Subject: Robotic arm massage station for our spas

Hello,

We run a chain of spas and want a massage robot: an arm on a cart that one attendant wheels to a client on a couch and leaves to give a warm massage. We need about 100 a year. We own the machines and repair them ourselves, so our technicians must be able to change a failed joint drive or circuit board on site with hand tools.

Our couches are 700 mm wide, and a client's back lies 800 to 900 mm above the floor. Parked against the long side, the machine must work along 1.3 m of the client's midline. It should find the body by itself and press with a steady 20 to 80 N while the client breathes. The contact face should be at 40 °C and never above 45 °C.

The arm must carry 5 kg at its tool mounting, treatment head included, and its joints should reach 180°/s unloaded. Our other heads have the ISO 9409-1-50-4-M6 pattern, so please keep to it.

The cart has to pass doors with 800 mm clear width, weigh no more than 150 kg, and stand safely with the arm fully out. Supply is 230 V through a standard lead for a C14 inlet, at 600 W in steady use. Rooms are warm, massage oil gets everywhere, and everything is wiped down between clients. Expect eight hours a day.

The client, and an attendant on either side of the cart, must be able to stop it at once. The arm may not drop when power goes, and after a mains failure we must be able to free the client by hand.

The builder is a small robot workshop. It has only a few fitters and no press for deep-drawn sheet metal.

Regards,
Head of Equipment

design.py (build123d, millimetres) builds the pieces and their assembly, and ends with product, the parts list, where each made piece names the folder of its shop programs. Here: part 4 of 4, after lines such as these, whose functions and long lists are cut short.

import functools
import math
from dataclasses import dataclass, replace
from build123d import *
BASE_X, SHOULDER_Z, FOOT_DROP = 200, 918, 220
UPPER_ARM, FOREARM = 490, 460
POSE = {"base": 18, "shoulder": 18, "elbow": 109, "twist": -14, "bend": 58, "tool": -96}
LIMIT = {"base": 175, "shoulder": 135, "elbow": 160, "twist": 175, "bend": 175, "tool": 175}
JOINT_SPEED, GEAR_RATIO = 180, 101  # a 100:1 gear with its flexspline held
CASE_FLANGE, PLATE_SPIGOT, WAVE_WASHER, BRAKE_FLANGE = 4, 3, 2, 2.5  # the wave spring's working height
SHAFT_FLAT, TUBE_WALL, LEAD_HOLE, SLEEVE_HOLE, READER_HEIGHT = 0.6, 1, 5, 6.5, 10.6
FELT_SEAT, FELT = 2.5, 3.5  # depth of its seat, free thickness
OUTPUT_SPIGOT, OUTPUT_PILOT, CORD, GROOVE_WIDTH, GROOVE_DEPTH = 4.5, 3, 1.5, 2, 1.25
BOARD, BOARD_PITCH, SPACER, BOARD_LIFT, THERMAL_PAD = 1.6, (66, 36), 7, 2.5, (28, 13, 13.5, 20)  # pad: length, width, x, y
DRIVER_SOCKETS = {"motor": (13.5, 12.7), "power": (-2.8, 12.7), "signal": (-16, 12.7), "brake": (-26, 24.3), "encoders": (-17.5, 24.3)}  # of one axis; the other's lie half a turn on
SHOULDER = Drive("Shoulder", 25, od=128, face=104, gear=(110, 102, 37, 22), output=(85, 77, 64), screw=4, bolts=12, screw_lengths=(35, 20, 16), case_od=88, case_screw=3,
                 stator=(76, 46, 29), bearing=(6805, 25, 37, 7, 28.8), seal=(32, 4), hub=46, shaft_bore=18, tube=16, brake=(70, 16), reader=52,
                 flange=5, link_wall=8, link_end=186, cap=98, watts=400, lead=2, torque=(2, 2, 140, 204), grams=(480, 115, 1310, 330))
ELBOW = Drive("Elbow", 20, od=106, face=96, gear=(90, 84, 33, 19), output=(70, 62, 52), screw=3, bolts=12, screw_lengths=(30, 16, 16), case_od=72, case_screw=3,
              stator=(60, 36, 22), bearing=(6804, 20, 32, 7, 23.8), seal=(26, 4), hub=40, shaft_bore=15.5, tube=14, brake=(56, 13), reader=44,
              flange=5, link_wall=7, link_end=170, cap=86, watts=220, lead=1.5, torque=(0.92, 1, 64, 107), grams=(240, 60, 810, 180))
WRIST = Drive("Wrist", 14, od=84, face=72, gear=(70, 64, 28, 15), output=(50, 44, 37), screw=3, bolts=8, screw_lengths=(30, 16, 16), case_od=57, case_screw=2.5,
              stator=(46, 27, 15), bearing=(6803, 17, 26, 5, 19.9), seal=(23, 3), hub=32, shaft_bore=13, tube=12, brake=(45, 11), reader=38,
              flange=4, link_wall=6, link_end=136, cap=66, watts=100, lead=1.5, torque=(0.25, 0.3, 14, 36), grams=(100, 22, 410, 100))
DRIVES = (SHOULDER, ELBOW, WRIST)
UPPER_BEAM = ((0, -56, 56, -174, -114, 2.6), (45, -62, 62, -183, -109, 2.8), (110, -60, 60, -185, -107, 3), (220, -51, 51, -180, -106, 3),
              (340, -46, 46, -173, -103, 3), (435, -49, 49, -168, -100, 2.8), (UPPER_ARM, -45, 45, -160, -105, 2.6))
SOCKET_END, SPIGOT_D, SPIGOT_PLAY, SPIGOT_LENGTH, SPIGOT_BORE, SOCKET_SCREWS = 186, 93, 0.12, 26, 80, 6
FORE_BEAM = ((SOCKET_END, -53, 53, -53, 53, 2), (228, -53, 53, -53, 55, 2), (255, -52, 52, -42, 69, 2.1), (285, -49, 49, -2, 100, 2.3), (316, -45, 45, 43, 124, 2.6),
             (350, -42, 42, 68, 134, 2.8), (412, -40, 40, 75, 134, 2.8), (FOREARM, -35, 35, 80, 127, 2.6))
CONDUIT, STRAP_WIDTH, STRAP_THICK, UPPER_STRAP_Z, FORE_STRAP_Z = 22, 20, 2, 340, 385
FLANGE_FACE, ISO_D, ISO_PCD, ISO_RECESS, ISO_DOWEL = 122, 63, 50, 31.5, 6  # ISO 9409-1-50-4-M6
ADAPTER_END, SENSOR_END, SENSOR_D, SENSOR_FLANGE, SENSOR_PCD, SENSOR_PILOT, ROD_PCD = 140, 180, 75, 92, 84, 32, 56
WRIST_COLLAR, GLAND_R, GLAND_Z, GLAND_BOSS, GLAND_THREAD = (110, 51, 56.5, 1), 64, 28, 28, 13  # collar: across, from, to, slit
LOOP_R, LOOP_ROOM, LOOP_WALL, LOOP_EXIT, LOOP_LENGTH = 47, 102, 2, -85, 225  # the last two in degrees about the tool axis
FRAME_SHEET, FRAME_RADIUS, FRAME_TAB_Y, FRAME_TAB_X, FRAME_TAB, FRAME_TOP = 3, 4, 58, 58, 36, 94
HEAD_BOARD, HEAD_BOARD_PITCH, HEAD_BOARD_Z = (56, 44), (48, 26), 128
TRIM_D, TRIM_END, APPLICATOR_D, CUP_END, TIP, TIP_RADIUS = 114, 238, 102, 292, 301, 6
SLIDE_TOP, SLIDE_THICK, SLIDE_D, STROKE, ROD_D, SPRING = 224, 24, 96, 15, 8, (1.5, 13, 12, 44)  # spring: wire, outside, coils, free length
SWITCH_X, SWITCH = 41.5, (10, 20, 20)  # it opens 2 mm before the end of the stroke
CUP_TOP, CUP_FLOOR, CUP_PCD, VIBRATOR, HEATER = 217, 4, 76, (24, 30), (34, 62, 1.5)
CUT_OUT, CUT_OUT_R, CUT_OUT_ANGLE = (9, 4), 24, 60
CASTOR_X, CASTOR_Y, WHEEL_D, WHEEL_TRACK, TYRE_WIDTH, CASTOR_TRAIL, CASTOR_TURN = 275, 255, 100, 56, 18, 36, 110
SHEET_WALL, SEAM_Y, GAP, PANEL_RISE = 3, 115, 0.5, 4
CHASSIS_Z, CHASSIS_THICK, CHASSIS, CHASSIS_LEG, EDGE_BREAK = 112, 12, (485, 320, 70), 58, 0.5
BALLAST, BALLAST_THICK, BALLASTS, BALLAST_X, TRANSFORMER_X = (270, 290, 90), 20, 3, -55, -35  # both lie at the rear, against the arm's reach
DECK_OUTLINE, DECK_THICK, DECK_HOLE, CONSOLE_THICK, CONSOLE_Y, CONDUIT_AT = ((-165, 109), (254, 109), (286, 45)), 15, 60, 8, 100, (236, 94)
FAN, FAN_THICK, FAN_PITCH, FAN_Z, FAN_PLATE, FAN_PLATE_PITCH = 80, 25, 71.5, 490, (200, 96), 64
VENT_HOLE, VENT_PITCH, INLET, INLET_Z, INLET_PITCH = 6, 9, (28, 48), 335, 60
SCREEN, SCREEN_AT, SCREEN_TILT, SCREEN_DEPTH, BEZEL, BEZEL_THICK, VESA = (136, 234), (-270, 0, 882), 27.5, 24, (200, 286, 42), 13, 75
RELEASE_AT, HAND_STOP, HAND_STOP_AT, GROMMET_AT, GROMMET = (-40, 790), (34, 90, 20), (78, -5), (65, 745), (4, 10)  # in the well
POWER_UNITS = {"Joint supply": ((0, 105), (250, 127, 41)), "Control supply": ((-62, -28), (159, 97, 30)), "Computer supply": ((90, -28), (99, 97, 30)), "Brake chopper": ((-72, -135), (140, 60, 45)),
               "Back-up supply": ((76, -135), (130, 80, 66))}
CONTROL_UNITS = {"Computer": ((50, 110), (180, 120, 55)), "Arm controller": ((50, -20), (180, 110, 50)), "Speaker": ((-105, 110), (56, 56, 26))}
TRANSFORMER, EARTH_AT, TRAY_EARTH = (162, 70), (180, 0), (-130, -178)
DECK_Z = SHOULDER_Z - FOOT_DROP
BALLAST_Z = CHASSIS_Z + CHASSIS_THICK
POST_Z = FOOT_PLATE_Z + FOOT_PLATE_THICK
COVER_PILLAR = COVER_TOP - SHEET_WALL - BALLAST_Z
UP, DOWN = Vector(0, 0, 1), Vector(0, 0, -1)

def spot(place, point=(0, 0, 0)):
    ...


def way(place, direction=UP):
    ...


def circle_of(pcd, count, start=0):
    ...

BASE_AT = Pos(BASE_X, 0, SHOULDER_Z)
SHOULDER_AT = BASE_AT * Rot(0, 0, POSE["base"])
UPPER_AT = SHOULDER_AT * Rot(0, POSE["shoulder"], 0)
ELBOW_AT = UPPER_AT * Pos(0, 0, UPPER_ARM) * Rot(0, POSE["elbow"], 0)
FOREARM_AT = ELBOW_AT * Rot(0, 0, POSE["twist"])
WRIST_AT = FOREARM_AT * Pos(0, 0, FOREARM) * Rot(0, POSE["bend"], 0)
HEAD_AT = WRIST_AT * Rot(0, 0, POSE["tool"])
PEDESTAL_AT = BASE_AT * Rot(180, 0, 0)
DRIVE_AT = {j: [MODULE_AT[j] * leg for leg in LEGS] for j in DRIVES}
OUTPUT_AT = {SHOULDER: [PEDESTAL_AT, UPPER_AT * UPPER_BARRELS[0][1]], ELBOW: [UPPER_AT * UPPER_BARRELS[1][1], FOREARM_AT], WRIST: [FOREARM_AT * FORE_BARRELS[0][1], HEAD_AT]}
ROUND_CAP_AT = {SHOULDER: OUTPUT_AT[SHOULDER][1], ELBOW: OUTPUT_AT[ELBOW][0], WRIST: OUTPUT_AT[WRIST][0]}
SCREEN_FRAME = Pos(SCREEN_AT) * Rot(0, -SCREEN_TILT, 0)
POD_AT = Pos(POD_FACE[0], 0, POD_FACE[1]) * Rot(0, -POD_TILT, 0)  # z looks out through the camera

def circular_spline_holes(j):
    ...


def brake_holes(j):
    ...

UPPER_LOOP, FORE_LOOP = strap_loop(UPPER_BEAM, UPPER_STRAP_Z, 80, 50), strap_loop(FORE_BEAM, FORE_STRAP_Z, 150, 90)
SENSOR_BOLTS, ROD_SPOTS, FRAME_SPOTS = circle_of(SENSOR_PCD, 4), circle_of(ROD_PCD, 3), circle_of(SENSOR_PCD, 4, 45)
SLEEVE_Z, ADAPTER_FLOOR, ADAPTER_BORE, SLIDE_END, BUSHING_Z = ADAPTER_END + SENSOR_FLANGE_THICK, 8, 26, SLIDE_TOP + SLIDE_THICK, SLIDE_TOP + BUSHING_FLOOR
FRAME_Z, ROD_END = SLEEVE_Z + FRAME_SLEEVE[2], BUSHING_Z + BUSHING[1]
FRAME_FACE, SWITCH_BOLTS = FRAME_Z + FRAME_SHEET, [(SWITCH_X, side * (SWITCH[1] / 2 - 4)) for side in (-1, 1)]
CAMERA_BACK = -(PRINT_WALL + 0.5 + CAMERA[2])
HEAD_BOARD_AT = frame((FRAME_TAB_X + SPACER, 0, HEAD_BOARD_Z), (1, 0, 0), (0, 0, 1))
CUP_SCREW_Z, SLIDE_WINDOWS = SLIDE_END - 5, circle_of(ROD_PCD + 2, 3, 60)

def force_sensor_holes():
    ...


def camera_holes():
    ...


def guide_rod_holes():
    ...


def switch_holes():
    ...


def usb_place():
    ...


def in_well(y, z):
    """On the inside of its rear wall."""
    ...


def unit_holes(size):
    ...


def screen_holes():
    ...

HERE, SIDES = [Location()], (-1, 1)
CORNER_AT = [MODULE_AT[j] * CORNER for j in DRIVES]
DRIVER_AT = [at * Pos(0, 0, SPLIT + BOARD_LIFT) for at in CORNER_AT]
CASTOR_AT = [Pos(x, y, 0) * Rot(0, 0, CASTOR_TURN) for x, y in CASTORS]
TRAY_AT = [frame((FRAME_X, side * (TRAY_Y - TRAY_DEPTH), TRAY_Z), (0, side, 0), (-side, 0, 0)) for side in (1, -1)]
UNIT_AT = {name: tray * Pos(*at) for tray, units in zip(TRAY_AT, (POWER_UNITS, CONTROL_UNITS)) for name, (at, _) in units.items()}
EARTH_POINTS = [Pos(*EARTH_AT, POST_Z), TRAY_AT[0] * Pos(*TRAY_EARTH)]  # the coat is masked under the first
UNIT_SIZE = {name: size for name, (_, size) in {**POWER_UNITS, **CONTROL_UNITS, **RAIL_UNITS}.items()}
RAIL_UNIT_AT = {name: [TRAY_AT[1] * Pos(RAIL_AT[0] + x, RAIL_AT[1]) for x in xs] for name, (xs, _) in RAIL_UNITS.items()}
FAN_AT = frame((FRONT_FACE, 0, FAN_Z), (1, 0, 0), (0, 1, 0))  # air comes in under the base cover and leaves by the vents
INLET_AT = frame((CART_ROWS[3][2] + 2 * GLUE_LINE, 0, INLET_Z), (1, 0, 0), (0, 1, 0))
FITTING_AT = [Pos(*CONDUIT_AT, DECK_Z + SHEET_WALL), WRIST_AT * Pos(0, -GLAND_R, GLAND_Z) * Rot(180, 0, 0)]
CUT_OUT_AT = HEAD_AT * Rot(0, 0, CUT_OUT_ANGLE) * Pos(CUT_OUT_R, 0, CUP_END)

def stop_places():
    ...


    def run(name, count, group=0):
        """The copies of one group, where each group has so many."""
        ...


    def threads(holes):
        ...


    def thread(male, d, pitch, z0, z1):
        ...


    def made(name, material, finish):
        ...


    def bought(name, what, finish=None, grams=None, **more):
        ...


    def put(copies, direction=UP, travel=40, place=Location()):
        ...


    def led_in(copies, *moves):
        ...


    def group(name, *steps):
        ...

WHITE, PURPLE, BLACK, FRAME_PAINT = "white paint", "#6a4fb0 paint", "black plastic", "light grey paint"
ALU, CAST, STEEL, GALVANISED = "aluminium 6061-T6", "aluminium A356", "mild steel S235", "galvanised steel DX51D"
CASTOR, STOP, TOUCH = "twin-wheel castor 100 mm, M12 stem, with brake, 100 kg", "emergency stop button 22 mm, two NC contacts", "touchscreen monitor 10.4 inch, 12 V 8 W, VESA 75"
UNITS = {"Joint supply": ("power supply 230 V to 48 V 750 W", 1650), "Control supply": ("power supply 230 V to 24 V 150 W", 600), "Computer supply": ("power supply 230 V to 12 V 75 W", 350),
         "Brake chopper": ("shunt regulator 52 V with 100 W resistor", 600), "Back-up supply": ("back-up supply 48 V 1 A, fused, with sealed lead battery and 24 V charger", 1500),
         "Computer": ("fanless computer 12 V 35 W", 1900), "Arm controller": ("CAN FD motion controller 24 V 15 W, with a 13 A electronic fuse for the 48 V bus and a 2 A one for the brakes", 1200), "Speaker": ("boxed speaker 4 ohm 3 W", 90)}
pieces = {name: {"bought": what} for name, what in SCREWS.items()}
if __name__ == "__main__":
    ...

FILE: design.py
    for entry in (
        *(made(name, STEEL, FRAME_PAINT) for name in ("Ballast plate", "Foot plate", "Post", "Deck", "Console plate")), made("Chassis", "structural steel S355", FRAME_PAINT),
        *(made(name, GALVANISED, "zinc steel") for name in ("Power tray", "Control tray", "Fan plate", "Screen bracket")),
        *(made(name, "ABS", "white plastic") for name in ("Base cover", "Near shell", "Far shell", "Rear panel", "Front panel", "Console hood", "Arm well")),
        *(made(name, "PA12", WHITE) for name in ("Screen bezel", "Top cover", "Right head shell", "Left head shell", "Applicator cup", "Conduit collar")),
        *(made(name, "PA12", "white plastic") for name in ("Rear shell block", "Front shell block", "Rear panel block", "Front panel block", "Panel plug", "Fan duct", "Cable cup")),
        *(made(name, "PA12", PURPLE) for name in ("Handle", "Trim ring")),
        *(made(name, CAST, WHITE) for name in ("Upper arm", "Forearm")),
        *(made(name, ALU, WHITE) for name in ("Pedestal", "Forearm socket")),
        *(made(name, ALU, "aluminium") for name in ("Tool flange", "Sensor adapter", "Contact plate", "Slide")),
        made("Head frame", "aluminium 5052-H32", "aluminium"), made("Slide spring", "stainless steel 304", "stainless steel"),
        made("Driver board", "FR4", "green plastic"), made("Head board", "FR4", "green plastic"),
        bought("Castor stem", CASTOR, "zinc steel", 80, material="steel", threads=[thread(True, 12, 1.75, CHASSIS_Z, BALLAST_Z)]),
        bought("Castor body", CASTOR, "#b4b4b8 plastic", 230, material="PA6"), bought("Castor wheels", CASTOR, "#9a9a9e plastic", 220, material="PA6"), bought("Castor tyre", CASTOR, "#303034 plastic", 55, material="PA6"),
        bought("Cover pillar", f"hexagon pillar M5 x {COVER_PILLAR}, male and female", "zinc steel", 47, material="steel", threads=[thread(True, 5, 0.8, 0, -8), thread(False, 5, 0.8, COVER_PILLAR, COVER_PILLAR - 14)]),
        bought("Frame spacer", "spacer sleeve 11 x 30 x 60", "zinc steel", material="steel"), bought("Head frame sleeve", "spacer sleeve 4.3 x 7 x 37", "aluminium", material=ALU),
        bought("Handle pillar", "hexagon pillar M8 x 50, male and female", "zinc steel", 56, material="steel", threads=[thread(True, 8, 1.25, 0, -10), thread(False, 8, 1.25, 50, 36)]),
        bought("Handle sleeve", "spacer sleeve 8.4 x 11 x 14", "zinc steel", material="steel"), bought("Earth washer", "toothed lock washer DIN 6798 M5", "zinc steel", material="steel"),
        bought("Transformer", "potted toroidal isolating transformer 230 V 1000 VA with thermal fuse and inrush limiter", BLACK, 7300), bought("Earth lug", "earth ring terminal M5", "brass", 0.8, material="brass"),
        *(bought(name, what, BLACK if name in CONTROL_UNITS else "aluminium", grams, threads=threads(unit_holes(UNIT_SIZE[name]))) for name, (what, grams) in UNITS.items()),
        bought("Rail", "top-hat rail EN 60715 35 x 7.5, 250 long", "zinc steel", 85, material="steel"),
        bought("Safety relay", "two-channel safety relay 24 V, four inputs, instant and delayed contacts, rail clip", "yellow plastic", 190), bought("Contactor", "two-pole contactor 60 V DC 32 A, coil 24 V, rail clip", "grey plastic", 420),
        bought("Terminal block", "fused terminal block 24 V, 8 ways, rail clip", "grey plastic", 130), bought("Fan", "fan 80 x 25, 24 V 2 W", BLACK, 90),
        bought("Conduit fitting", "conduit fitting M20 for 22 mm conduit", "light grey plastic", 14, material="PA6", threads=[thread(True, 20, 1.5, 0, -13)]),
        bought("Screen", TOUCH, BLACK, 950, threads=threads(screen_holes())), bought("Screen glass", TOUCH, "#8c8c90 plastic", 80), bought("USB socket", "USB panel socket with lead", "light grey plastic", 12, material="ABS"),
        bought("Stop button", STOP, "chrome", 45, threads=[thread(True, 22, 1, 0, -14)]), bought("Stop knob", STOP, "#c01820 plastic", 10), *(bought(name, "panel nut M22 x 1", BLACK, 3, threads=[thread(False, 22, 1, 5, 0)]) for name in ("Stop nut", "Release nut")),
        bought("Release button", "guarded push button 22 mm, momentary, 60 V 2 A", "yellow plastic", 30, threads=[thread(True, 22, 1, 0, -14)]),
        bought("Hand stop", "hand-held stop switch, two NC contacts, with 2 m coiled lead", "#c01820 plastic", 90), bought("Grommet", "strain relief grommet for a 10 mm hole", "black rubber", material="rubber EPDM"),
        bought("Mains inlet", "IEC 60320 C14 inlet 250 V 10 A with switch, two T5A fuses and filter", BLACK, 95),
        bought("Head board spacer", "nylon spacer M2.5 x 7", "white plastic", 0.1, material="PA6"), bought("Driver spacer", "nylon spacer M2.5 x 2.5, self-adhesive", "white plastic", material="PA6"),
        bought("Thermal pad", "soft thermal gap pad 28 x 13 x 3, 3 W/mK, self-adhesive", "grey rubber", 3, material="silicone"),
        *(bought(name, "hook-and-loop strap 20 mm with conduit loop", "#9a9a9c plastic", 12, material="fabric") for name in ("Upper arm strap", "Forearm strap")),
        bought("Force sensor", "six-axis force and torque sensor 200 N, 12 to 60 V 2 W, CAN FD with terminator", "aluminium", 400, threads=threads(force_sensor_holes())),
        bought("Camera", "depth camera 640 x 400, USB 5 V 2 W", BLACK, 60, threads=threads(camera_holes())),
        bought("Guide rod", f"hardened linear shaft 8 x {ROD_END - SENSOR_END}, M6 stud, M4 tapped, spanner flats", "steel", 37, material="steel", threads=[thread(True, 6, 1, SENSOR_END, SENSOR_END - 11), *threads(guide_rod_holes())]),
        bought("Ball bushing", "linear ball bearing LM8LUU, 8 x 15 x 45", "steel", 31, material="steel"), bought("Rod washer", "washer ISO 7093 4.3 x 12 x 1", "zinc steel", material="steel"),
        bought("Overtravel switch", "inductive safety switch 24 V, two channels, range 3 mm", "yellow plastic", 15, threads=threads(switch_holes())),
        bought("Thermal cut-out", "bimetal thermal cut-out 45 C, 24 V 2.5 A, stays open until the power is off", "steel", 2),
        bought("Heater", "heating pad 24 V 30 W with thermistor and 72 C thermal fuse", "orange plastic", 8), bought("Vibration motor", "encapsulated vibration motor 24 V 5 W", "steel", 55),
    ):
        pieces.update(entry)

    # Each joint: its module and leg, its output link, the body that it stands on, the body that it moves, and its axis.
    AXES = {"base": (SHOULDER, 0, "cart", "cart", "shoulder", way(BASE_AT)), "shoulder": (SHOULDER, 1, "upper arm", "shoulder", "upper arm", way(UPPER_AT, (0, 1, 0))),
            "elbow": (ELBOW, 0, "upper arm", "upper arm", "elbow", way(UPPER_AT, (0, 1, 0))), "twist": (ELBOW, 1, "forearm", "elbow", "forearm", way(ELBOW_AT)),
            "bend": (WRIST, 0, "forearm", "forearm", "wrist", way(FOREARM_AT, (0, 1, 0))), "tool": (WRIST, 1, "head", "wrist", "head", way(WRIST_AT))}
    bodies = {"cart": [], "shoulder": [], "upper arm": ["Upper arm-1", "Upper arm strap-1", "Shoulder round cap-1", "Elbow round cap-1", *run("Round cap screw", 4)], "elbow": [],
              "forearm": ["Forearm socket-1", "Forearm-1", "Forearm strap-1", "Elbow seam ring-3", "Wrist round cap-1", *run("Round cap screw", 2, 2), *run("Socket screw", SOCKET_SCREWS)], "wrist": ["Conduit collar-1", "Conduit fitting-2"],
              "head": ["Tool flange-1", "Cable cup-1", "Flange dowel-1", "Sensor adapter-1", "Force sensor-1", "Head frame-1", "Camera-1", "Head board-1", "Trim ring-1", "Right head shell-1", "Left head shell-1",
                       "Overtravel switch-1", *run("Switch screw", 2), *run("Adapter screw", 4), *run("Sensor screw", 4), *run("Head frame sleeve", 4), *run("Head frame screw", 4), *run("Camera screw", 2), *run("Head board spacer", 4),
                       *run("Head board screw", 4), *run("Guide rod", 3), *run("Rod washer", 3), *run("Rod screw", 3), *run("Slide spring", 3), *run("Head shell screw", 4)],
              "applicator": ["Slide-1", "Switch flag-1", "Applicator cup-1", "Contact plate-1", "Heater-1", "Thermal cut-out-1", "Vibration motor-1", *run("Ball bushing", 3), *run("Cup screw", 3), *run("Contact plate screw", 3)]}
    joints, couples, drives, cartridges = [], [], [], {}
    joins = [*([post, plate_, "weld"] for post in run("Post", 4) for plate_ in ("Foot plate-1", "Deck-1")), *([side, "Deck-1", "weld"] for side in run("Console plate", 2)),  # MIG fillet welds
             *([block, shell, "glue"] for k, shell in enumerate(("Near shell-1", "Far shell-1")) for block in (*run("Rear shell block", 2, k), *run("Front shell block", 2, k))),
             *([block, f"{end} panel-1", "glue"] for end in ("Rear", "Front") for block in run(f"{end} panel block", 4)),
             *([plug, block, "snap"] for plug, block in zip(run("Panel plug", 8), (*run("Rear panel block", 4), *run("Front panel block", 4)))),
             *([nut, sheet, "press"] for name, count, sheet in (("Earth nut", 1, "Power tray-1"), ("Rail nut", 2, "Control tray-1"), ("Fan nut", 4, "Fan plate-1")) for nut in run(name, count)),
             *([unit, "Rail-1", "clamp"] for unit in ("Safety relay-1", "Contactor-1", "Contactor-2", "Terminal block-1")), ["USB socket-1", "Console hood-1", "glue"], ["Screen bezel-1", "Console hood-1", "glue"],
             *([pin, "Deck-1", "press"] for pin in run("Foot dowel", 2)), ["Flange dowel-1", "Tool flange-1", "press"], ["Elbow seam ring-3", "Forearm socket-1", "glue"],
             ["Upper arm strap-1", "Upper arm-1", "tie"], ["Forearm strap-1", "Forearm-1", "tie"],  # hook and loop, pulled tight
             ["Grommet-1", "Arm well-1", "press"], ["Hand stop-1", "Arm well-1", "rests"], ["Conduit collar-1", "Wrist housing-1", "glue"], ["Cable cup-1", "Tool flange-1", "glue"],
             *([bushing, "Slide-1", "glue"] for bushing in run("Ball bushing", 3)),
             *([copy, "Contact plate-1", "glue"] for copy in ("Heater-1", "Thermal cut-out-1", "Vibration motor-1", "Applicator cup-1"))]  # the cup with neutral-curing (alkoxy) silicone sealant

    for m, j in enumerate(DRIVES):
        n, gear = j.name, f"strain wave reducer size {j.size}, 100:1, high-torque hollow type, with sealed crossed roller bearing"
        motor, brake = f"frameless servo motor {j.stator[0]} mm, 48 V {j.watts} W {j.torque[0]} Nm", f"spring-applied brake {j.brake[0]} mm, 48 V {j.torque[1]} Nm"
        for entry in (
            made(f"{n} housing", CAST, WHITE), made(f"{n} corner cap", "PA12", PURPLE), made(f"{n} round cap", "PA12", PURPLE), made(f"{n} seam ring", ALU, "#55555a paint"), made(f"{n} rotor shaft", "steel C45", "steel"),
            *(made(f"{n} {part}", ALU, "aluminium") for part in ("motor case", "bearing plate", "output flange", "cable tube")), made(f"{n} tail support", "acetal (POM)", "white plastic"),
            bought(f"{n} stator", motor, "copper", j.grams[0]), bought(f"{n} magnet ring", motor, "blackened steel", j.grams[1]),
            bought(f"{n} flexspline", gear, "steel", round(0.52 * j.grams[2]), material="steel"), bought(f"{n} wave generator", gear, "steel", round(0.13 * j.grams[2]), material="steel"),
            bought(f"{n} circular spline", gear, "steel", round(0.35 * j.grams[2]), material="steel", threads=threads(circular_spline_holes(j))),
            bought(f"{n} brake", brake, "blackened steel", round(0.88 * j.grams[3]), material="steel", threads=threads(brake_holes(j))), bought(f"{n} brake disc", brake, "steel", round(0.12 * j.grams[3]), material="steel"),
            bought(f"{n} rotor encoder ring", f"magnetic encoder ring {j.journal + 8} mm", "blackened steel", 8), bought(f"{n} output encoder ring", f"absolute magnetic encoder ring {j.journal + 4} mm", "blackened steel", 8),
            bought(f"{n} encoder reader", f"dual encoder reader {j.reader} mm, 19 bit, 3.3 V", "green plastic", 9),
            bought(f"{n} bearing inner ring", f"BEARING {j.bearing[0]}"), bought(f"{n} bearing outer ring", f"BEARING {j.bearing[0]}"),
            bought(f"{n} shaft seal", f"lip seal {j.journal} x {j.seal[0]} x {j.seal[1]}", "black rubber", 2, material="rubber NBR"),
            bought(f"{n} felt seal", f"felt washer {j.tube - 0.5} x {j.felt} x {FELT}, self-adhesive", "light grey plastic", material="felt"),
            bought(f"{n} lead sleeve", f"slit silicone sleeve for a {SLEEVE_HOLE} mm hole", "red rubber", material="silicone"),
            bought(f"{n} cable bush", f"slit cable bushing for a {j.tube - 2 * TUBE_WALL} mm hole", BLACK, material="PA6"),
            bought(f"{n} wave washer", f"bearing preload wave spring {j.bearing[2]} mm, working height {WAVE_WASHER}", "blackened steel", 1.5, material="spring steel"),
            bought(f"{n} O-ring", f"ORING {j.output[2] - 2 * GROOVE_DEPTH:g}x{CORD}"), bought(f"{n} brake screw", f"ISO4762 M{j.case_screw}x{j.screw_lengths[2]}"),
            bought(f"{n} gear screw", f"ISO4762 M{j.screw}x{j.screw_lengths[0]}"), bought(f"{n} link screw", f"ISO4762 M{j.screw}x{j.screw_lengths[1]}"),
        ):
            pieces.update(entry)
        bodies[n.lower()] += [f"{n} housing-1", f"{n} corner cap-1", f"Driver board-{m + 1}", *run("Driver spacer", 4, m), *run("Thermal pad", 2, m), *run("Driver screw", 4, m), *run("Corner cap screw", 2, m)]
        joins += [[copy, f"Driver board-{m + 1}", "glue"] for copy in (*run("Driver spacer", 4, m), *run("Thermal pad", 2, m))]

    # Each range is a limit in the controller; the outside conduit and the head's rolling loop keep base, twist and tool under one turn.
    # The controller also keeps the arm off the cart, which the shoulder nears at 100 degrees backward, and the head off the forearm
    for index, (name, (j, k, link, parent, child, axis)) in enumerate(AXES.items()):
        module, at, rotor = j.name.lower(), DRIVE_AT[j][k], f"{name} rotor"
        one = lambda *parts: [f"{j.name} {part}-{k + 1}" for part in parts]
        inner, outer = run(f"{j.name} bearing inner ring", 2, k), run(f"{j.name} bearing outer ring", 2, k)
        gear_pin, link_pin = f"Gear dowel-{index + 1}", f"Link dowel-{index + 1}"
        bodies[module] += [*one("motor case", "stator", "shaft seal", "wave washer", "bearing plate", "lead sleeve", "brake", "encoder reader", "tail support", "flexspline", "seam ring"), *outer, gear_pin,
                           *run(f"{j.name} brake screw", 4, k), *run(f"{j.name} gear screw", j.bolts, k), *run("Reader screw", 2, index)]
        bodies[link] += [*one("circular spline", "output flange", "O-ring", "felt seal", "cable tube", "cable bush", "output encoder ring"), link_pin, *run(f"{j.name} link screw", j.bolts, k)]
        bodies[rotor] = [*one("rotor shaft", "magnet ring", "brake disc", "rotor encoder ring", "wave generator"), *inner]
        joins += [[*one("stator", "motor case"), "glue"], [*one("magnet ring", "rotor shaft"), "glue"], [*one("shaft seal", "motor case"), "press"], [*one("rotor encoder ring", "rotor shaft"), "glue"],
                  [*one("wave generator", "rotor shaft"), "glue"], [*one("cable tube", "output flange"), "glue"], [*one("cable bush", "output flange"), "press"], [*one("output encoder ring", "cable tube"), "glue"],
                  [*one("lead sleeve", "bearing plate"), "press"], [*one("felt seal", "output flange"), "glue"], [*one("seam ring"), f"{j.name} housing-1", "glue"], [gear_pin, f"{j.name} housing-1", "press"], [link_pin, *one("output flange"), "press"],
                  *([ring, *one("rotor shaft"), "press"] for ring in inner), [outer[0], *one("motor case"), "glue"], [outer[1], *one("bearing plate"), "glue"]]
        joints += [{"name": name, "type": "hinge", "on": parent, "moves": child, "at": spot(at, (0, 0, j.gear_foot + 10)), "axis": axis, "range": [-LIMIT[name] - POSE[name], LIMIT[name] - POSE[name]]},
                   {"name": rotor, "type": "hinge", "on": module, "moves": rotor, "at": spot(at, (0, 0, j.stator_top)), "axis": axis}]
        couples.append({"follows": rotor, "drive": name, "ratio": GEAR_RATIO if parent == module else -GEAR_RATIO, "between": one("wave generator", "circular spline" if parent == module else "flexspline"), "unit": True})
        drives.append({"joint": name, "by": one("stator", "magnet ring"), "rated": j.torque[2], "peak": j.torque[3], "speed": JOINT_SPEED, "brake": True})
        cartridges[name] = group(
            f"{name} drive", put(one("motor case"), UP, 10, at), put([inner[0], outer[0]], DOWN, 60, at), put(one("stator"), DOWN, 50, at),
            group(f"{name} shaft", put(one("rotor shaft"), UP, 10, at), put(one("magnet ring"), DOWN, 70, at), put([inner[1], outer[1]], DOWN, 45, at)), put(f"@{name} shaft", DOWN, 100, at),
            put(one("shaft seal"), UP, 45, at), put(one("wave washer"), DOWN, 35, at), put(one("bearing plate"), DOWN, 40, at), put(one("lead sleeve"), DOWN, 15, at), put(one("brake", "brake disc"), DOWN, 35, at),
            put(run(f"{j.name} brake screw", 4, k), DOWN, 40, at), put(one("rotor encoder ring"), DOWN, 15, at), put(one("flexspline", "circular spline", "wave generator"), UP, 45, at),
            group(f"{name} output", put(one("output flange"), UP, 10, at), put(link_pin, UP, 15, at), put(one("cable tube"), DOWN, 25, at), put(one("felt seal"), DOWN, 130, at), put(one("O-ring"), DOWN, 130, at)), put(f"@{name} output", UP, 125, at),
            put(one("output encoder ring"), DOWN, 20, at), put(one("encoder reader"), DOWN, 20, at), put(one("tail support"), DOWN, 10, at), put(run("Reader screw", 2, index), DOWN, 25, at))

    joints.append({"name": "press", "type": "slide", "on": "head", "moves": "applicator", "at": spot(HEAD_AT, (*ROD_SPOTS[0], SLIDE_END)), "axis": way(HEAD_AT, DOWN), "range": [0, STROKE], "holds_by": "load"})
    for k, at in enumerate(CASTOR_AT):
        swivel, wheel = f"castor {k + 1}", f"wheel {k + 1}"
        bodies[swivel], bodies[wheel] = run("Castor body", 1, k), [*run("Castor wheels", 1, k), *run("Castor tyre", 2, k)]
        joints += [{"name": swivel, "type": "hinge", "on": "cart", "moves": swivel, "at": spot(at, (0, 0, 90)), "axis": UP},
                   {"name": wheel, "type": "hinge", "on": swivel, "moves": wheel, "at": spot(at, (CASTOR_TRAIL, 0, WHEEL_D / 2)), "axis": way(at, (0, 1, 0))}]

    def module_steps(m, *names):
        j, corner = DRIVES[m], CORNER_AT[m]
        steps = [put(f"{j.name} housing-1")]
        for k, (name, at) in enumerate(zip(names, DRIVE_AT[j])):
            steps += [put(f"{j.name} seam ring-{k + 1}", UP, 20, at), put(f"Gear dowel-{2 * m + k + 1}", UP, 15, at), cartridges[name], put(f"@{name} drive", UP, 90, at), put(run(f"{j.name} gear screw", j.bolts, k), UP, 60, at)]
        board = group(f"{j.name.lower()} driver", put(f"Driver board-{m + 1}"), put(run("Driver spacer", 4, m), DOWN, 10, corner), put(run("Thermal pad", 2, m), DOWN, 10, corner))
        return [*steps, board, put(f"@{j.name.lower()} driver", UP, 20, corner), put(run("Driver screw", 4, m), UP, 30, corner)]

    def link_screws(j, k):
        """Then the plugged harness is drawn through that axis, and its bush is closed round it."""
        return [put(run(f"{j.name} link screw", j.bolts, k), UP, 90, OUTPUT_AT[j][k]), put(f"{j.name} cable bush-{k + 1}", UP, 60, OUTPUT_AT[j][k])]

    def caps(m):
        """They go on last, when both lengths of harness are plugged into the board."""
        j, corner = DRIVES[m], CORNER_AT[m]
        return [put(f"{j.name} round cap-1", UP, 45, ROUND_CAP_AT[j]), put(run("Round cap screw", 2, m), UP, 50, ROUND_CAP_AT[j]),
                put(f"{j.name} corner cap-1", UP, 40, corner), put(run("Corner cap screw", 2, m), UP, 60, corner)]

    def radially(name, place, count, start):
        return [put(copy, (x, y, 0), 25, place) for copy, (x, y) in zip(run(name, count), circle_of(2, count, start))]

    def tray_steps(k, name, units, nuts, *more):
        steps = [step for unit in units for step in (put(f"{unit}-1", UP, 20, TRAY_AT[k]), put(run("Unit screw", 4, list(UNIT_AT).index(unit)), DOWN, 20, TRAY_AT[k]))]
        return [group(name.lower(), put(f"{name}-1"), put(nuts, DOWN, 10, TRAY_AT[k]), *steps, *more), put(f"@{name.lower()}", UP, 150, TRAY_AT[k]), put(run("Tray screw", 4, k), UP, 20, TRAY_AT[k])]

    def shell_steps(k, name):
        out, stop = (0, SIDES[k], 0), stop_places()[k]
        return [group(name.lower(), put(f"{name}-1"), put([*run("Rear shell block", 2, k), *run("Front shell block", 2, k)], (0, -SIDES[k], 0), 100),
                      put([f"Stop button-{k + 1}", f"Stop knob-{k + 1}"], UP, 50, stop), put(f"Stop nut-{k + 1}", DOWN, 45, stop)), put(f"@{name.lower()}", out, 250),
                put(run("Shell screw", 2, k), (-1, 0, 0), 60), put(run("Shell screw", 2, 2 + k), (1, 0, 0), 60), put(f"Handle-{k + 1}", out, 40), *(put(run(f"Handle {part}", 2, k), out, 70) for part in ("sleeve", "washer", "screw"))]

    order = [
        put("Chassis-1"), *(put([f"Castor stem-{k + 1}", *bodies[f"castor {k + 1}"], *bodies[f"wheel {k + 1}"]], DOWN, 20) for k in range(4)),
        *(put(copy) for copy in run("Ballast plate", BALLASTS)), put(run("Frame spacer", 2)), put(run("Cover pillar", 4), UP, 80), put("Base cover-1", UP, 140), put(run("Cover screw", 4)),
        group("frame", put("Foot plate-1"), put(run("Post", 4)), put("Deck-1"), put(run("Console plate", 2))), put("@frame", UP, 90),
        *(led_in(copies, (0, 0, 150), (0, -400, 0)) for copies in (run("Frame bolt", 4), "Transformer-1", "Transformer washer-1", "Transformer bolt-1")), *(led_in(copy, (0, 0, 150), (250, 0, 0)) for copy in ("Earth lug-1", "Earth washer-1", "Earth screw-1")),
        *tray_steps(0, "Power tray", POWER_UNITS, "Earth nut-1", *(put(f"Earth {part}-2", UP, 20, TRAY_AT[0]) for part in ("lug", "washer", "screw"))),
        *tray_steps(1, "Control tray", CONTROL_UNITS, run("Rail nut", 2), group("rail", put("Rail-1"), *(put(unit, (1, 0, 0), 260, TRAY_AT[1]) for unit in ("Terminal block-1", "Contactor-2", "Contactor-1", "Safety relay-1"))),
                    put("@rail", UP, 70, TRAY_AT[1]), put(run("Rail screw", 2), UP, 20, TRAY_AT[1])),
        group("fan plate", put("Fan plate-1"), put(run("Fan nut", 4), DOWN, 10, FAN_AT)),
        *(put(copies, UP, 60, FAN_AT) for copies in ("@fan plate", run("Fan plate screw", 4), "Fan-1", "Fan duct-1", run("Fan screw", 4))),
        group("arm well", put("Arm well-1"), put(["Release button-1", "Grommet-1"], UP, 45, in_well(*RELEASE_AT)), put("Release nut-1", DOWN, 45, in_well(*RELEASE_AT))),
        put(run("Foot dowel", 2)), put("@arm well", UP, 240), put(run("Well screw", 3)), put("Conduit fitting-1"),
        group("shoulder module", *module_steps(0, "base", "shoulder"), put("Pedestal-1", UP, 60, PEDESTAL_AT), *link_screws(SHOULDER, 0)), put("@shoulder module", UP, 260),
        *(led_in(run("Foot bolt", 2, k), (0, 0, 45), (0, side * 36, 0), (250, 0, 0)) for k, side in enumerate(SIDES)),
        put("Upper arm-1", UP, 60, OUTPUT_AT[SHOULDER][1]), *link_screws(SHOULDER, 1),
        group("elbow module", *module_steps(1, "elbow", "twist")), put("@elbow module", DOWN, 60, OUTPUT_AT[ELBOW][0]), *link_screws(ELBOW, 0),
        put("Forearm socket-1", UP, 60, FOREARM_AT), *link_screws(ELBOW, 1), put("Elbow seam ring-3", UP, 20, FOREARM_AT), put("Forearm-1", UP, 40, FOREARM_AT), *radially("Socket screw", FOREARM_AT, SOCKET_SCREWS, 0),
        group("wrist module", *module_steps(2, "bend", "tool")), put("@wrist module", DOWN, 55, OUTPUT_AT[WRIST][0]), *link_screws(WRIST, 0),
        put("Tool flange-1", UP, 50, HEAD_AT), *link_screws(WRIST, 1), *(step for m in range(3) for step in caps(m)),
        put("Conduit collar-1", UP, 100, WRIST_AT), put("Conduit fitting-2", DOWN, 20, WRIST_AT), put("Cable cup-1", UP, 70, HEAD_AT),
        put("Flange dowel-1", UP, 15, HEAD_AT), put("Sensor adapter-1", UP, 20, HEAD_AT), put(run("Adapter screw", 4), UP, 30, HEAD_AT),
        put("Force sensor-1", UP, 20, HEAD_AT), put(run("Sensor screw", 4), UP, 55, HEAD_AT), put(run("Head frame sleeve", 4), UP, 45, HEAD_AT), put(run("Guide rod", 3), UP, 20, HEAD_AT),
        group("head frame", put("Head frame-1"), put("Camera-1", UP, 20, HEAD_AT * POD_AT), put(run("Camera screw", 2), DOWN, 15, HEAD_AT * POD_AT),
              put("Overtravel switch-1", UP, 20, HEAD_AT), put(run("Switch screw", 2), DOWN, 15, HEAD_AT),
              *(put(copies, UP, 20, HEAD_AT * HEAD_BOARD_AT) for copies in (run("Head board spacer", 4), "Head board-1", run("Head board screw", 4)))),
        put("@head frame", UP, 190, HEAD_AT), put(run("Head frame screw", 4), UP, 60, HEAD_AT), put(run("Slide spring", 3), UP, 100, HEAD_AT),
        group("slide", put("Slide-1"), put("Switch flag-1", DOWN, 15, HEAD_AT)),
        *(put(copies, UP, 90, HEAD_AT) for copies in ("@slide", run("Ball bushing", 3), run("Rod washer", 3), run("Rod screw", 3))),
        group("applicator", put("Contact plate-1"), *(put(copies, DOWN, 90, HEAD_AT) for copies in ("Heater-1", "Thermal cut-out-1", "Vibration motor-1", "Applicator cup-1", run("Contact plate screw", 3)))),
        put("@applicator", UP, 70, HEAD_AT), *radially("Cup screw", HEAD_AT, 3, 30), put("Trim ring-1", UP, 95, HEAD_AT),
        *(step for k, (name, side) in enumerate(zip(("Right", "Left"), SIDES)) for step in (put(f"{name} head shell-1", (0, side, 0), 90, HEAD_AT), put(run("Head shell screw", 2, k), (0, side, 0), 35, HEAD_AT))),
        {"put": ["Upper arm strap-1", "Forearm strap-1"], "in_place": "wound"},
        put("Top cover-1", UP, 80), *(put(run("Top cover screw", 2, k), (0, side, 0), 20) for k, side in enumerate(SIDES)),
        group("console", put("Console hood-1"), put("Screen bezel-1", UP, 30, SCREEN_FRAME), put(["Screen-1", "Screen glass-1"], UP, 35, SCREEN_FRAME), put("Screen bracket-1", (0.5, 0, -0.866), 130, SCREEN_FRAME),
              put(run("Screen screw", 4), DOWN, 20, SCREEN_FRAME), put("USB socket-1", UP, 30, usb_place())),
        put("@console", UP, 170), *(put(run("Bracket screw", 2, k), (0, side, 0), 20) for k, side in enumerate(SIDES)),
        *(put(run("Handle pillar", 2, k), (0, side, 0), 20) for k, side in enumerate(SIDES)), *shell_steps(0, "Near shell"), *shell_steps(1, "Far shell"),
        group("rear panel", put("Rear panel-1"), put(run("Rear panel block", 4), (1, 0, 0))), put("@rear panel", (-1, 0, 0), 200),
        group("front panel", put("Front panel-1"), put(run("Front panel block", 4), (-1, 0, 0)), put("Mains inlet-1", UP, 55, INLET_AT), put(run("Inlet screw", 2), UP, 20, INLET_AT), put(run("Inlet nut", 2), DOWN, 20, INLET_AT)),
        put("@front panel", (1, 0, 0), 120), *(put(run(name, 4, k), (side, 0, 0), 100) for k, side in enumerate(SIDES) for name in ("Panel screw", "Panel plug")),
        put("Hand stop-1", UP, 240),
    ]

    def cable(d, finish, *runs, radius=None):
        """Runs of (body, place, corner points). Each corner is rounded, to a little over three diameters unless a radius is given."""
        stops = [(body, spot(place, p)) for body, place, points in runs for p in points]
        heading = [(b[1] - a[1]).normalized() for a, b in zip(stops, stops[1:])]
        through, r = [[*stops[0], heading[0]]], radius or 3.2 * d
        for (body, p), into, out in zip(stops[1:], heading, heading[1:]):
            half = math.radians(into.get_angle(out)) / 2
            reach = r * math.tan(half)
            crown = [[body, p + (out - into).normalized() * r * (1 / math.cos(half) - 1), (into + out).normalized()]] if half > 0.35 else []
            through += [[body, p - into * reach, into], *crown, [body, p + out * reach, out]] if reach > 0.3 else [[body, p, out]]
        return {"d": d, "finish": finish, "through": [*through, [*stops[-1], heading[-1]]]}

    def terminal(name, along, copy=0, upper=True):
        """A terminal of a unit on a tray or on the rail."""
        _, width, height = UNIT_SIZE[name]
        if name in UNIT_AT:
            return spot(UNIT_AT[name], (along, 6 - width / 2, height - 12))
        return spot(RAIL_UNIT_AT[name][copy], (along, (width / 2 - 6) * (1 if upper else -1), height - 16))

    def in_lane(point, lane):
        return Vector(point.X, math.copysign(lane, point.Y), point.Z)

    def wire(d, finish, lane, start, end, slot=None):
        """Out of one terminal, along a lane in front of the units, and into the other; from tray to tray it passes beneath both, at x = slot."""
        beneath = [in_lane(Vector(slot, p.Y, TRUNK_Z), lane) for p in (start, end)] if slot else []
        return cable(d, finish, ("cart", HERE[0], [start, in_lane(start, lane), *beneath, in_lane(end, lane), end]))

    def over_tray(x, lane, end):
        """From the middle of the cart, over the control tray's upper edge, to a terminal."""
        return ("cart", HERE[0], [(x, -lane, OVER_Z), in_lane(end, lane), end])

    def into_tube(m, k):
        """From under the slot of the driver board out through the cable tube of one leg."""
        j = DRIVES[m]
        return [(j.name.lower(), DRIVE_AT[j][k], [(0, 0, HARNESS_END)]), (OUTPUT_BODY[m][k], OUTPUT_AT[j][k], [(0, 0, j.face)])]

    def backward(runs):
        return [(body, place, points[::-1]) for body, place, points in runs[::-1]]

    def middle(rows, *numbers):
        return [((x0 + x1) / 2, (y0 + y1) / 2, z) for z, x0, x1, y0, y1, _ in (rows[k] for k in numbers)]

    OUTPUT_BODY = (("cart", "upper arm"), ("upper arm", "forearm"), ("forearm", "head"))
    MAINS, POWER, SIGNAL, EARTH, HARNESS = "grey rubber", "red rubber", "blue rubber", "green rubber", "black rubber"
    TRUNK_Z, OVER_Z, HARNESS_END, HEAD_LEAD = 256, 670, 7, 4
    inlet_back, transformer_top, earth = INLET_AT.position.X - 45, POST_Z + TRANSFORMER[1], Vector(EARTH_AT[0], EARTH_AT[1] + 6.1, POST_Z + 0.5)
    tray_earth, hand_stop = spot(EARTH_POINTS[1], (0, -6.1, 0.5)), Vector(HAND_STOP_AT[0], HAND_STOP_AT[1] + HAND_STOP[1] / 2, DECK_Z + SHEET_WALL + HAND_STOP[2] / 2)
    near_stop, far_stop = (spot(at, (0, 0, -30)) + DOWN * 10.5 for at in stop_places())

    conduit = cable(CONDUIT, "#d8d8dc rubber", ("cart", FITTING_AT[0], [(0, 0, 4), (0, 0, 55)]), ("cart", SHOULDER_AT, [(125, 70, -70)]), ("shoulder", SHOULDER_AT, [(135, 10, 70)]),
                    ("upper arm", UPPER_AT * UPPER_LOOP, [(0, 0, -55), (0, 0, 50)]), ("upper arm", SHOULDER_AT, [(-50, 5, 550)]), ("elbow", SHOULDER_AT, [(260, 170, 560)]),
                    ("forearm", SHOULDER_AT, [(430, 245, 400)]), ("forearm", FOREARM_AT * FORE_LOOP, [(0, 0, -125), (0, 0, 115)]), ("wrist", FITTING_AT[1], [(0, 0, 77), (0, 0, 4)]), radius=70)

    def rolling_loop(aside):
        """Round the tool flange and back, between the collar and the cup's window. Its bend rolls half as far as the head turns: 175 degrees in all, and never to an end."""
        def on_drum(body, angle, z, slope):
            place = WRIST_AT * Rot(0, 0, angle)
            return [body, spot(place, (LOOP_R, 0, z)), way(place, (0, math.cos(math.radians(slope)), math.sin(math.radians(slope))))]

        def arc(body, angle, z, r, slopes):
            return [on_drum(body, angle + math.degrees(r * math.sin(math.radians(s)) / LOOP_R), z - r * math.cos(math.radians(s)), s) for s in slopes]

        first, top, middle_z, leaves = 15.5, 59.5, 92, POSE["tool"] + LOOP_EXIT
        entry, bend = -90 - math.degrees(first / LOOP_R), (leaves - 90 - LOOP_LENGTH) / 2
        r = middle_z - top - first - aside
        points = arc("wrist", entry, top, first + aside, (90, 135, 180))
        points += [on_drum("wrist", entry + (bend - entry) * k / 6, middle_z - r, 180) for k in range(1, 6)]
        points += [*arc("wrist", bend, middle_z, -r, (180, 135)), *arc("head", bend, middle_z, -r, (45, 0))]
        return [*points, on_drum("head", (bend + leaves) / 2, middle_z + r, 0)], middle_z + r

    def to_head(finish, start, lane, aside, socket):
        """Up to the deck, along inside the conduit, through the collar and the loop, to the head board."""
        (x, y), side, along = CONDUIT_AT, way(WRIST_AT, (1, 0, 0)), []
        for body, p, heading in conduit["through"][::-1]:
            side = (side - heading * side.dot(heading)).normalized()
            along.insert(0, [body, p + side * aside, heading])
        x, y, low = x + side.X * aside, y + side.Y * aside, OVER_Z - 30
        below = cable(HEAD_LEAD, finish, ("cart", HERE[0], [(x, y, DECK_Z - DECK_THICK), (x, y, low), (x, y - 45, low), (start.X, -20, OVER_Z)]), over_tray(start.X, lane, start))
        collar = cable(HEAD_LEAD, finish, ("wrist", WRIST_AT, [(aside, -GLAND_R, GLAND_Z + 2), (aside, -GLAND_R, 43.5), (aside, -LOOP_R, 51), (aside, -LOOP_R, 60)]))
        loop, z = rolling_loop(aside)
        out = Pos(0, 0, z) * Rot(0, 0, LOOP_EXIT)
        turn, end = spot(out, (LOOP_R, 86)), spot(HEAD_BOARD_AT, (z - HEAD_BOARD_Z, socket, BOARD))
        inside = cable(HEAD_LEAD, finish, ("head", HEAD_AT, [spot(out, (LOOP_R, 0)), turn, (turn.X, end.Y, z), end]))
        return {**below, "through": [*([body, p, -heading] for body, p, heading in below["through"][::-1]), *along, *collar["through"][:-2], *loop, *inside["through"]]}

    # Rails; each lead is sheathed and has two cores at least, but for the single wires of earth, motors, fan, speaker and cut-out:
    #   230 V 2.6 A: C14 inlet with switch, two T5A fuses and filter > isolating transformer > the three supplies; inlet earth > one lug on the frame, one on the power tray.
    #   48 V 13 A: joint supply > first poles of contactors 1 and 2 > brake chopper > arm controller with its fuse > joint harness; an 8 A fuse on each driver board guards the next length.
    #   48 V 2 A, SAFE: joint supply > second poles of both contactors > fuse in the arm controller > harness > all brake coils and gate drivers. The motors cannot feed it.
    #   48 V 1 A, FREE: back-up supply > release button > harness > the brakes of base, bend and tool, as the boards' switches are set; the others go on carrying the arm.
    #   24 V 6.3 A: control supply > fused terminal block > safety relay, arm controller, fan, back-up supply; the relay's instant contacts > conduit > head.
    #   12 V 6.3 A: computer supply > computer > screen (power, video, touch), USB socket and speaker.
    # Each motor, brake and encoder reader has a lead to its half of the module's driver board (17 A peak on two contacts a phase, 48 V brake output, 3.3 V).
    # Every length of the harness has two PTFE cores of 0.5 mm2 a pole, SAFE, FREE and a CAN pair, loose in a braid so that it twists.
    # Its two flat plugs pass the tubes one behind the other. One length arrives at each board and one goes on; the last reaches the force sensor.
    # The two stop buttons, the client's hand stop and the overtravel switch (at 95 N) each break both channels of the safety relay.
    # It cuts heater and vibration at once, and the arm controller stops and lifts the head; after 0.5 s the contactors drop, the torque is off and all six brakes close.
    # After a mains failure, holding the release button lets the head be tilted up and the arm be swung off the client by hand.
    # The head board switches heater and vibration motor, holds the plate at 40 C by the thermistor, and passes the camera's USB and the overtravel switch on.
    # The cut-out on the plate lies in series with the heater.
    cables = [
        cable(7, MAINS, ("cart", HERE[0], [(inlet_back, 0, INLET_Z), (200, 0, INLET_Z), (150, 0, 300), (TRANSFORMER_X + 45, 0, 300), (TRANSFORMER_X + 45, 0, transformer_top)])),
        cable(3.5, EARTH, ("cart", HERE[0], [(inlet_back, earth.Y, INLET_Z - 18), (earth.X, earth.Y, INLET_Z - 18), earth])),
        cable(3.5, EARTH, ("cart", HERE[0], [(inlet_back, earth.Y + 4, INLET_Z + 18), (200, earth.Y + 4, INLET_Z + 18), (170, 20, TRUNK_Z - 14), (tray_earth.X, 75, TRUNK_Z - 14), in_lane(tray_earth, 75), tray_earth])),
        *(cable(6, MAINS, ("cart", HERE[0], [(TRANSFORMER_X + x, math.sqrt(TRANSFORMER[0] ** 2 / 4 - x ** 2), transformer_top - 14), (TRANSFORMER_X + x, lane, transformer_top - 14), in_lane(end, lane), end]))
          for x, lane, end in ((0, 118, terminal("Joint supply", 20)), (20, 125, terminal("Control supply", 40)), (-20, 118, terminal("Computer supply", -30)))),
        wire(6, POWER, 140, terminal("Joint supply", -20), terminal("Contactor", 10, 1), 60),
        wire(6, POWER, 122, terminal("Contactor", -10, 1, False), terminal("Contactor", 10, 0, False)),
        wire(6, POWER, 140, terminal("Contactor", 10), terminal("Brake chopper", 20), 76),
        wire(6, POWER, 140, terminal("Brake chopper", -45), terminal("Arm controller", 72), 148),
        wire(3, POWER, 128, terminal("Contactor", 0), terminal("Arm controller", 60)),
        wire(4, POWER, 147, terminal("Control supply", -10), terminal("Terminal block", 20), 68),
        wire(4, POWER, 140, terminal("Terminal block", 18, 0, False), terminal("Safety relay", -6, 0, False)),
        wire(4, POWER, 130, terminal("Terminal block", 10), terminal("Arm controller", -40)),
        wire(3, POWER, 152, terminal("Terminal block", 0, 0, False), terminal("Back-up supply", -40), 84),
        wire(3, SIGNAL, 137, terminal("Safety relay", 0, 0, False), terminal("Contactor", -10)),
        wire(3, SIGNAL, 144, terminal("Safety relay", 6, 0, False), terminal("Contactor", -16, 1)),
        wire(3, SIGNAL, 137, terminal("Safety relay", 0), terminal("Arm controller", -10)),
        wire(4, POWER, 147, terminal("Computer supply", 20), terminal("Computer", -75), 92),
        wire(5, SIGNAL, 120, terminal("Computer", 72), terminal("Arm controller", 55)),
        *(wire(1.5, finish, 106 + 2 * k, terminal("Computer", -65 - 2 * k), terminal("Speaker", 2 * k)) for k, finish in enumerate((POWER, HARNESS))),
        *(cable(1.5, finish, ("cart", HERE[0], [start, (start.X, start.Y, TRUNK_Z), (170, start.Y, TRUNK_Z), (165, -lane, TRUNK_Z), in_lane(end, lane), end]))
          for finish, lane, start, end in ((finish, 150 + 2 * k, spot(FAN_AT, (-14 - 2 * k, -FAN / 2, 14)), terminal("Terminal block", -20 - 2 * k)) for k, finish in enumerate((POWER, HARNESS)))),
        # the stop circuit and the brake release
        cable(4, SIGNAL, ("cart", HERE[0], [near_stop, near_stop + DOWN * 30]), over_tray(near_stop.X, 141, terminal("Safety relay", -8))),
        cable(4, SIGNAL, ("cart", HERE[0], [far_stop, far_stop + DOWN * 30, (far_stop.X, 141, OVER_Z)]), over_tray(far_stop.X + 6, 146, terminal("Safety relay", -4))),
        cable(GROMMET[0], HARNESS, ("cart", HERE[0], [hand_stop, (hand_stop.X + 8, GROMMET_AT[0], hand_stop.Z), (hand_stop.X + 8, *GROMMET_AT), (5, *GROMMET_AT), (-15, 35, 720), (-15, 35, OVER_Z)]), over_tray(-15, 150, terminal("Safety relay", 4))),

        cable(3, POWER, ("cart", in_well(*RELEASE_AT), [(4, 0, -36), (4, 0, -52)]), ("cart", HERE[0], [(-4, RELEASE_AT[0] + 4, OVER_Z), (-4, 132, OVER_Z), in_lane(terminal("Back-up supply", 30), 132), terminal("Back-up supply", 30)])),
        cable(3, POWER, ("cart", in_well(*RELEASE_AT), [(-4, 0, -36), (-4, 0, -52)]), ("cart", HERE[0], [(-4, RELEASE_AT[0] - 4, OVER_Z)]), over_tray(-4, 112, terminal("Arm controller", -60))),
        cable(7, HARNESS, ("cart", SCREEN_FRAME, [(51, 0, -SCREEN_DEPTH), (51, 0, -SCREEN_DEPTH - 50)]), ("cart", HERE[0], [(-80, -12, 770), (-80, -12, OVER_Z)]), over_tray(-80, 116, terminal("Computer", -35))),
        cable(4, HARNESS, ("cart", usb_place(), [(0, 0, -20), (0, 0, -60)]), ("cart", HERE[0], [(-200, -25, 790), (-65, -25, 750), (-65, -25, OVER_Z)]), over_tray(-65, 123, terminal("Computer", -20))),
        # the joint harness
        cable(5, HARNESS, *backward([over_tray(125, 134, terminal("Arm controller", 40))]), ("cart", HERE[0], [(BASE_X, 0, OVER_Z)]), *backward(into_tube(0, 0))),
        cable(5, HARNESS, *into_tube(0, 1), ("upper arm", UPPER_AT, [(0, -SHOULDER.link_back - 10, 0), (0, -SHOULDER.link_back - 10, 75), *middle(UPPER_BEAM, 3, 4), (0, -ELBOW.link_back - 9, UPPER_ARM - 65), (0, -ELBOW.link_back - 9, UPPER_ARM)]),
              *backward(into_tube(1, 0))),
        cable(5, HARNESS, *into_tube(1, 1), ("forearm", FOREARM_AT, [(0, 0, 228), *middle(FORE_BEAM, 3, 5), (0, WRIST.link_back + 7.5, FOREARM - 55), (0, WRIST.link_back + 7.5, FOREARM)]), *backward(into_tube(2, 0))),
        cable(5, HARNESS, *into_tube(2, 1), ("head", HEAD_AT, [(0, 0, ADAPTER_END - 2.5)])),
        conduit,
        to_head(POWER, terminal("Safety relay", 8), 152, 2.1, -7.5), to_head(SIGNAL, terminal("Computer", 45), 110, -2.1, 6.5),
        cable(3.5, SIGNAL, ("head", HEAD_AT * HEAD_BOARD_AT, [(0, 17, BOARD), (0, 17, 16), (0, 44, 16)]), ("head", HEAD_AT, [(30, -47, HEAD_BOARD_Z - 5), (-35, -47, HEAD_BOARD_Z - 5), (-56, -28, HEAD_BOARD_Z - 5)]),
              ("head", HEAD_AT * POD_AT, [(14, -FRAME_TAB / 2 - 2, CAMERA_BACK - 16), (14, -FRAME_TAB / 2 - 2, CAMERA_BACK)])),
        cable(2.5, SIGNAL, ("head", HEAD_AT * HEAD_BOARD_AT, [(3, -18, BOARD), (3, -18, 15)]), ("head", HEAD_AT, [(FRAME_TAB_X + SPACER + 12, 0, FRAME_FACE + 4), (SWITCH_X + SWITCH[0] / 2, 0, FRAME_FACE + 4)])),
        *(cable(2.5, POWER, ("head", HEAD_AT * HEAD_BOARD_AT, [(20.5, -y / 4, BOARD), (20.5, -y / 4, 12)]), ("head", HEAD_AT, [(FRAME_TAB_X + SPACER + 10, y / 2, FRAME_FACE + 9), (x, y, FRAME_FACE + 9)]),
                ("applicator", HEAD_AT, [(x, y, SLIDE_END + 6), *end]))
          for (x, y), end in ((SLIDE_WINDOWS[0], [(0, CUT_OUT_R, SLIDE_END + 26), (0, CUT_OUT_R, CUP_END - HEATER[2])]), (SLIDE_WINDOWS[2], [(4, -6, SLIDE_END + 4), (4, -6, CUP_END - 1 - VIBRATOR[1])]))),
        *(cable(1, POWER, ("applicator", CUT_OUT_AT, [(0, side * 2, -CUT_OUT[1]), (0, side * 2, -8), (0, side * 9, -8), (0, side * 9, -HEATER[2])])) for side in SIDES),
    ]
    for m, j in enumerate(DRIVES):
        module, brake_x, reader_x = j.name.lower(), math.sqrt((j.brake[0] / 2 - 1.3) ** 2 - 8.5 ** 2), j.reader / 2 - 4
        for at, turn in zip(DRIVE_AT[j], (0, 180)):
            half = DRIVER_AT[m] * Rot(0, 0, turn)

            def from_side(socket, aside=0):
                """Up through the slot, and into a socket whose mouth faces it."""
                x, y = DRIVER_SOCKETS[socket]
                return (module, half, [(x + aside, 0.5, BOARD + 1), (x + aside, y - 4.2, BOARD + 1)])

            def from_above(socket, x, y):
                return (module, half, [(x, y, -4), (x, y, 12), (*DRIVER_SOCKETS[socket], 12), (*DRIVER_SOCKETS[socket], BOARD + 4.3)])

            def up_leg(x, y, start):
                """Along the drive's axis, until it lies in the deck's window."""
                return (module, at, [(x, y, start), (x, y, x - 1.5)])

            for k, (dx, dy), finish in zip((-1, 0, 1), circle_of(1.2 * j.lead, 3, -120), (POWER, "yellow rubber", HARNESS)):
                beneath = [(module, half, [(DRIVER_SOCKETS["motor"][0] + 4 * k + 7, 2 * k, -6.5)])] * (j is not WRIST)
                cables.append(cable(j.lead, finish, up_leg(j.lead_r + dx, dy, j.stator_foot), *beneath, from_side("motor", 4 * k)))
            cables += [cable(1.5, POWER, up_leg(brake_x, 8.5, j.brake_back), from_above("brake", 19, -4.5)),
                       cable(1.5, SIGNAL, (module, at, [(reader_x, -8.5, j.reader_back), (reader_x, -8.5, j.reader_back - 4)]), from_above("encoders", 21, 4)),
                       *(cable(1.5, HARNESS, (module, at, [(0, 0, HARNESS_END)]), from_side(socket)) for socket in ("power", "signal"))]  # the harness's two flat tails

    product = {
        "name": "Six-axis spa massage robot on a cart", "yearly": 100,
        "pieces": pieces, "bodies": bodies, "joins": joins, "joints": joints, "couples": couples, "drives": drives,
        "stops": [{"joint": "press", "at": 0, "between": ["Ball bushing-1", "Rod washer-1"]}, {"joint": "press", "at": STROKE, "between": ["Slide-1", "Force sensor-1"]}],
        "springs": [{"copy": copy, "from": ["head", spot(HEAD_AT, (x, y, SENSOR_END))], "to": ["applicator", spot(HEAD_AT, (x, y, SLIDE_TOP))]} for copy, (x, y) in zip(run("Slide spring", 3), ROD_SPOTS)],
        "rolls": {"along": way(CASTOR_AT[0], (1, 0, 0)), "wheels": [[f"wheel {k + 1}", *run("Castor tyre", 2, k)] for k in range(4)]},
        "tools": [{"on": "Tool flange-1", "at": spot(HEAD_AT, (0, 0, FLANGE_FACE)), "payload_kg": 5}],
        "cables": cables, "order": order,
        "show": [{"move": {"shoulder": -10, "elbow": -6, "bend": -25, "twist": 14, "tool": 60}, "seconds": 1.2},
                 {"move": {"base": -30, "shoulder": 12, "elbow": -14, "bend": -10, "twist": 14, "tool": 0}, "seconds": 1.2},
                 {"move": {"press": 9}, "seconds": 0.4},
                 {"move": {"base": 8, "shoulder": 0, "elbow": 0, "bend": -5, "twist": 0, "tool": 50}, "seconds": 1.8},
                 {"move": {"base": 0, "bend": 0, "tool": 0, "press": 0}, "seconds": 1.4}],
        "spec": {"grams": 136000, "volts": 230, "watts": 600, "hot": {"Heater-1": 45},
                 "loads": [{"on": "Contact plate-1", "newtons": 80, "way": way(HEAD_AT, DOWN), "at": spot(HEAD_AT, (0, 0, TIP))}]},
    }
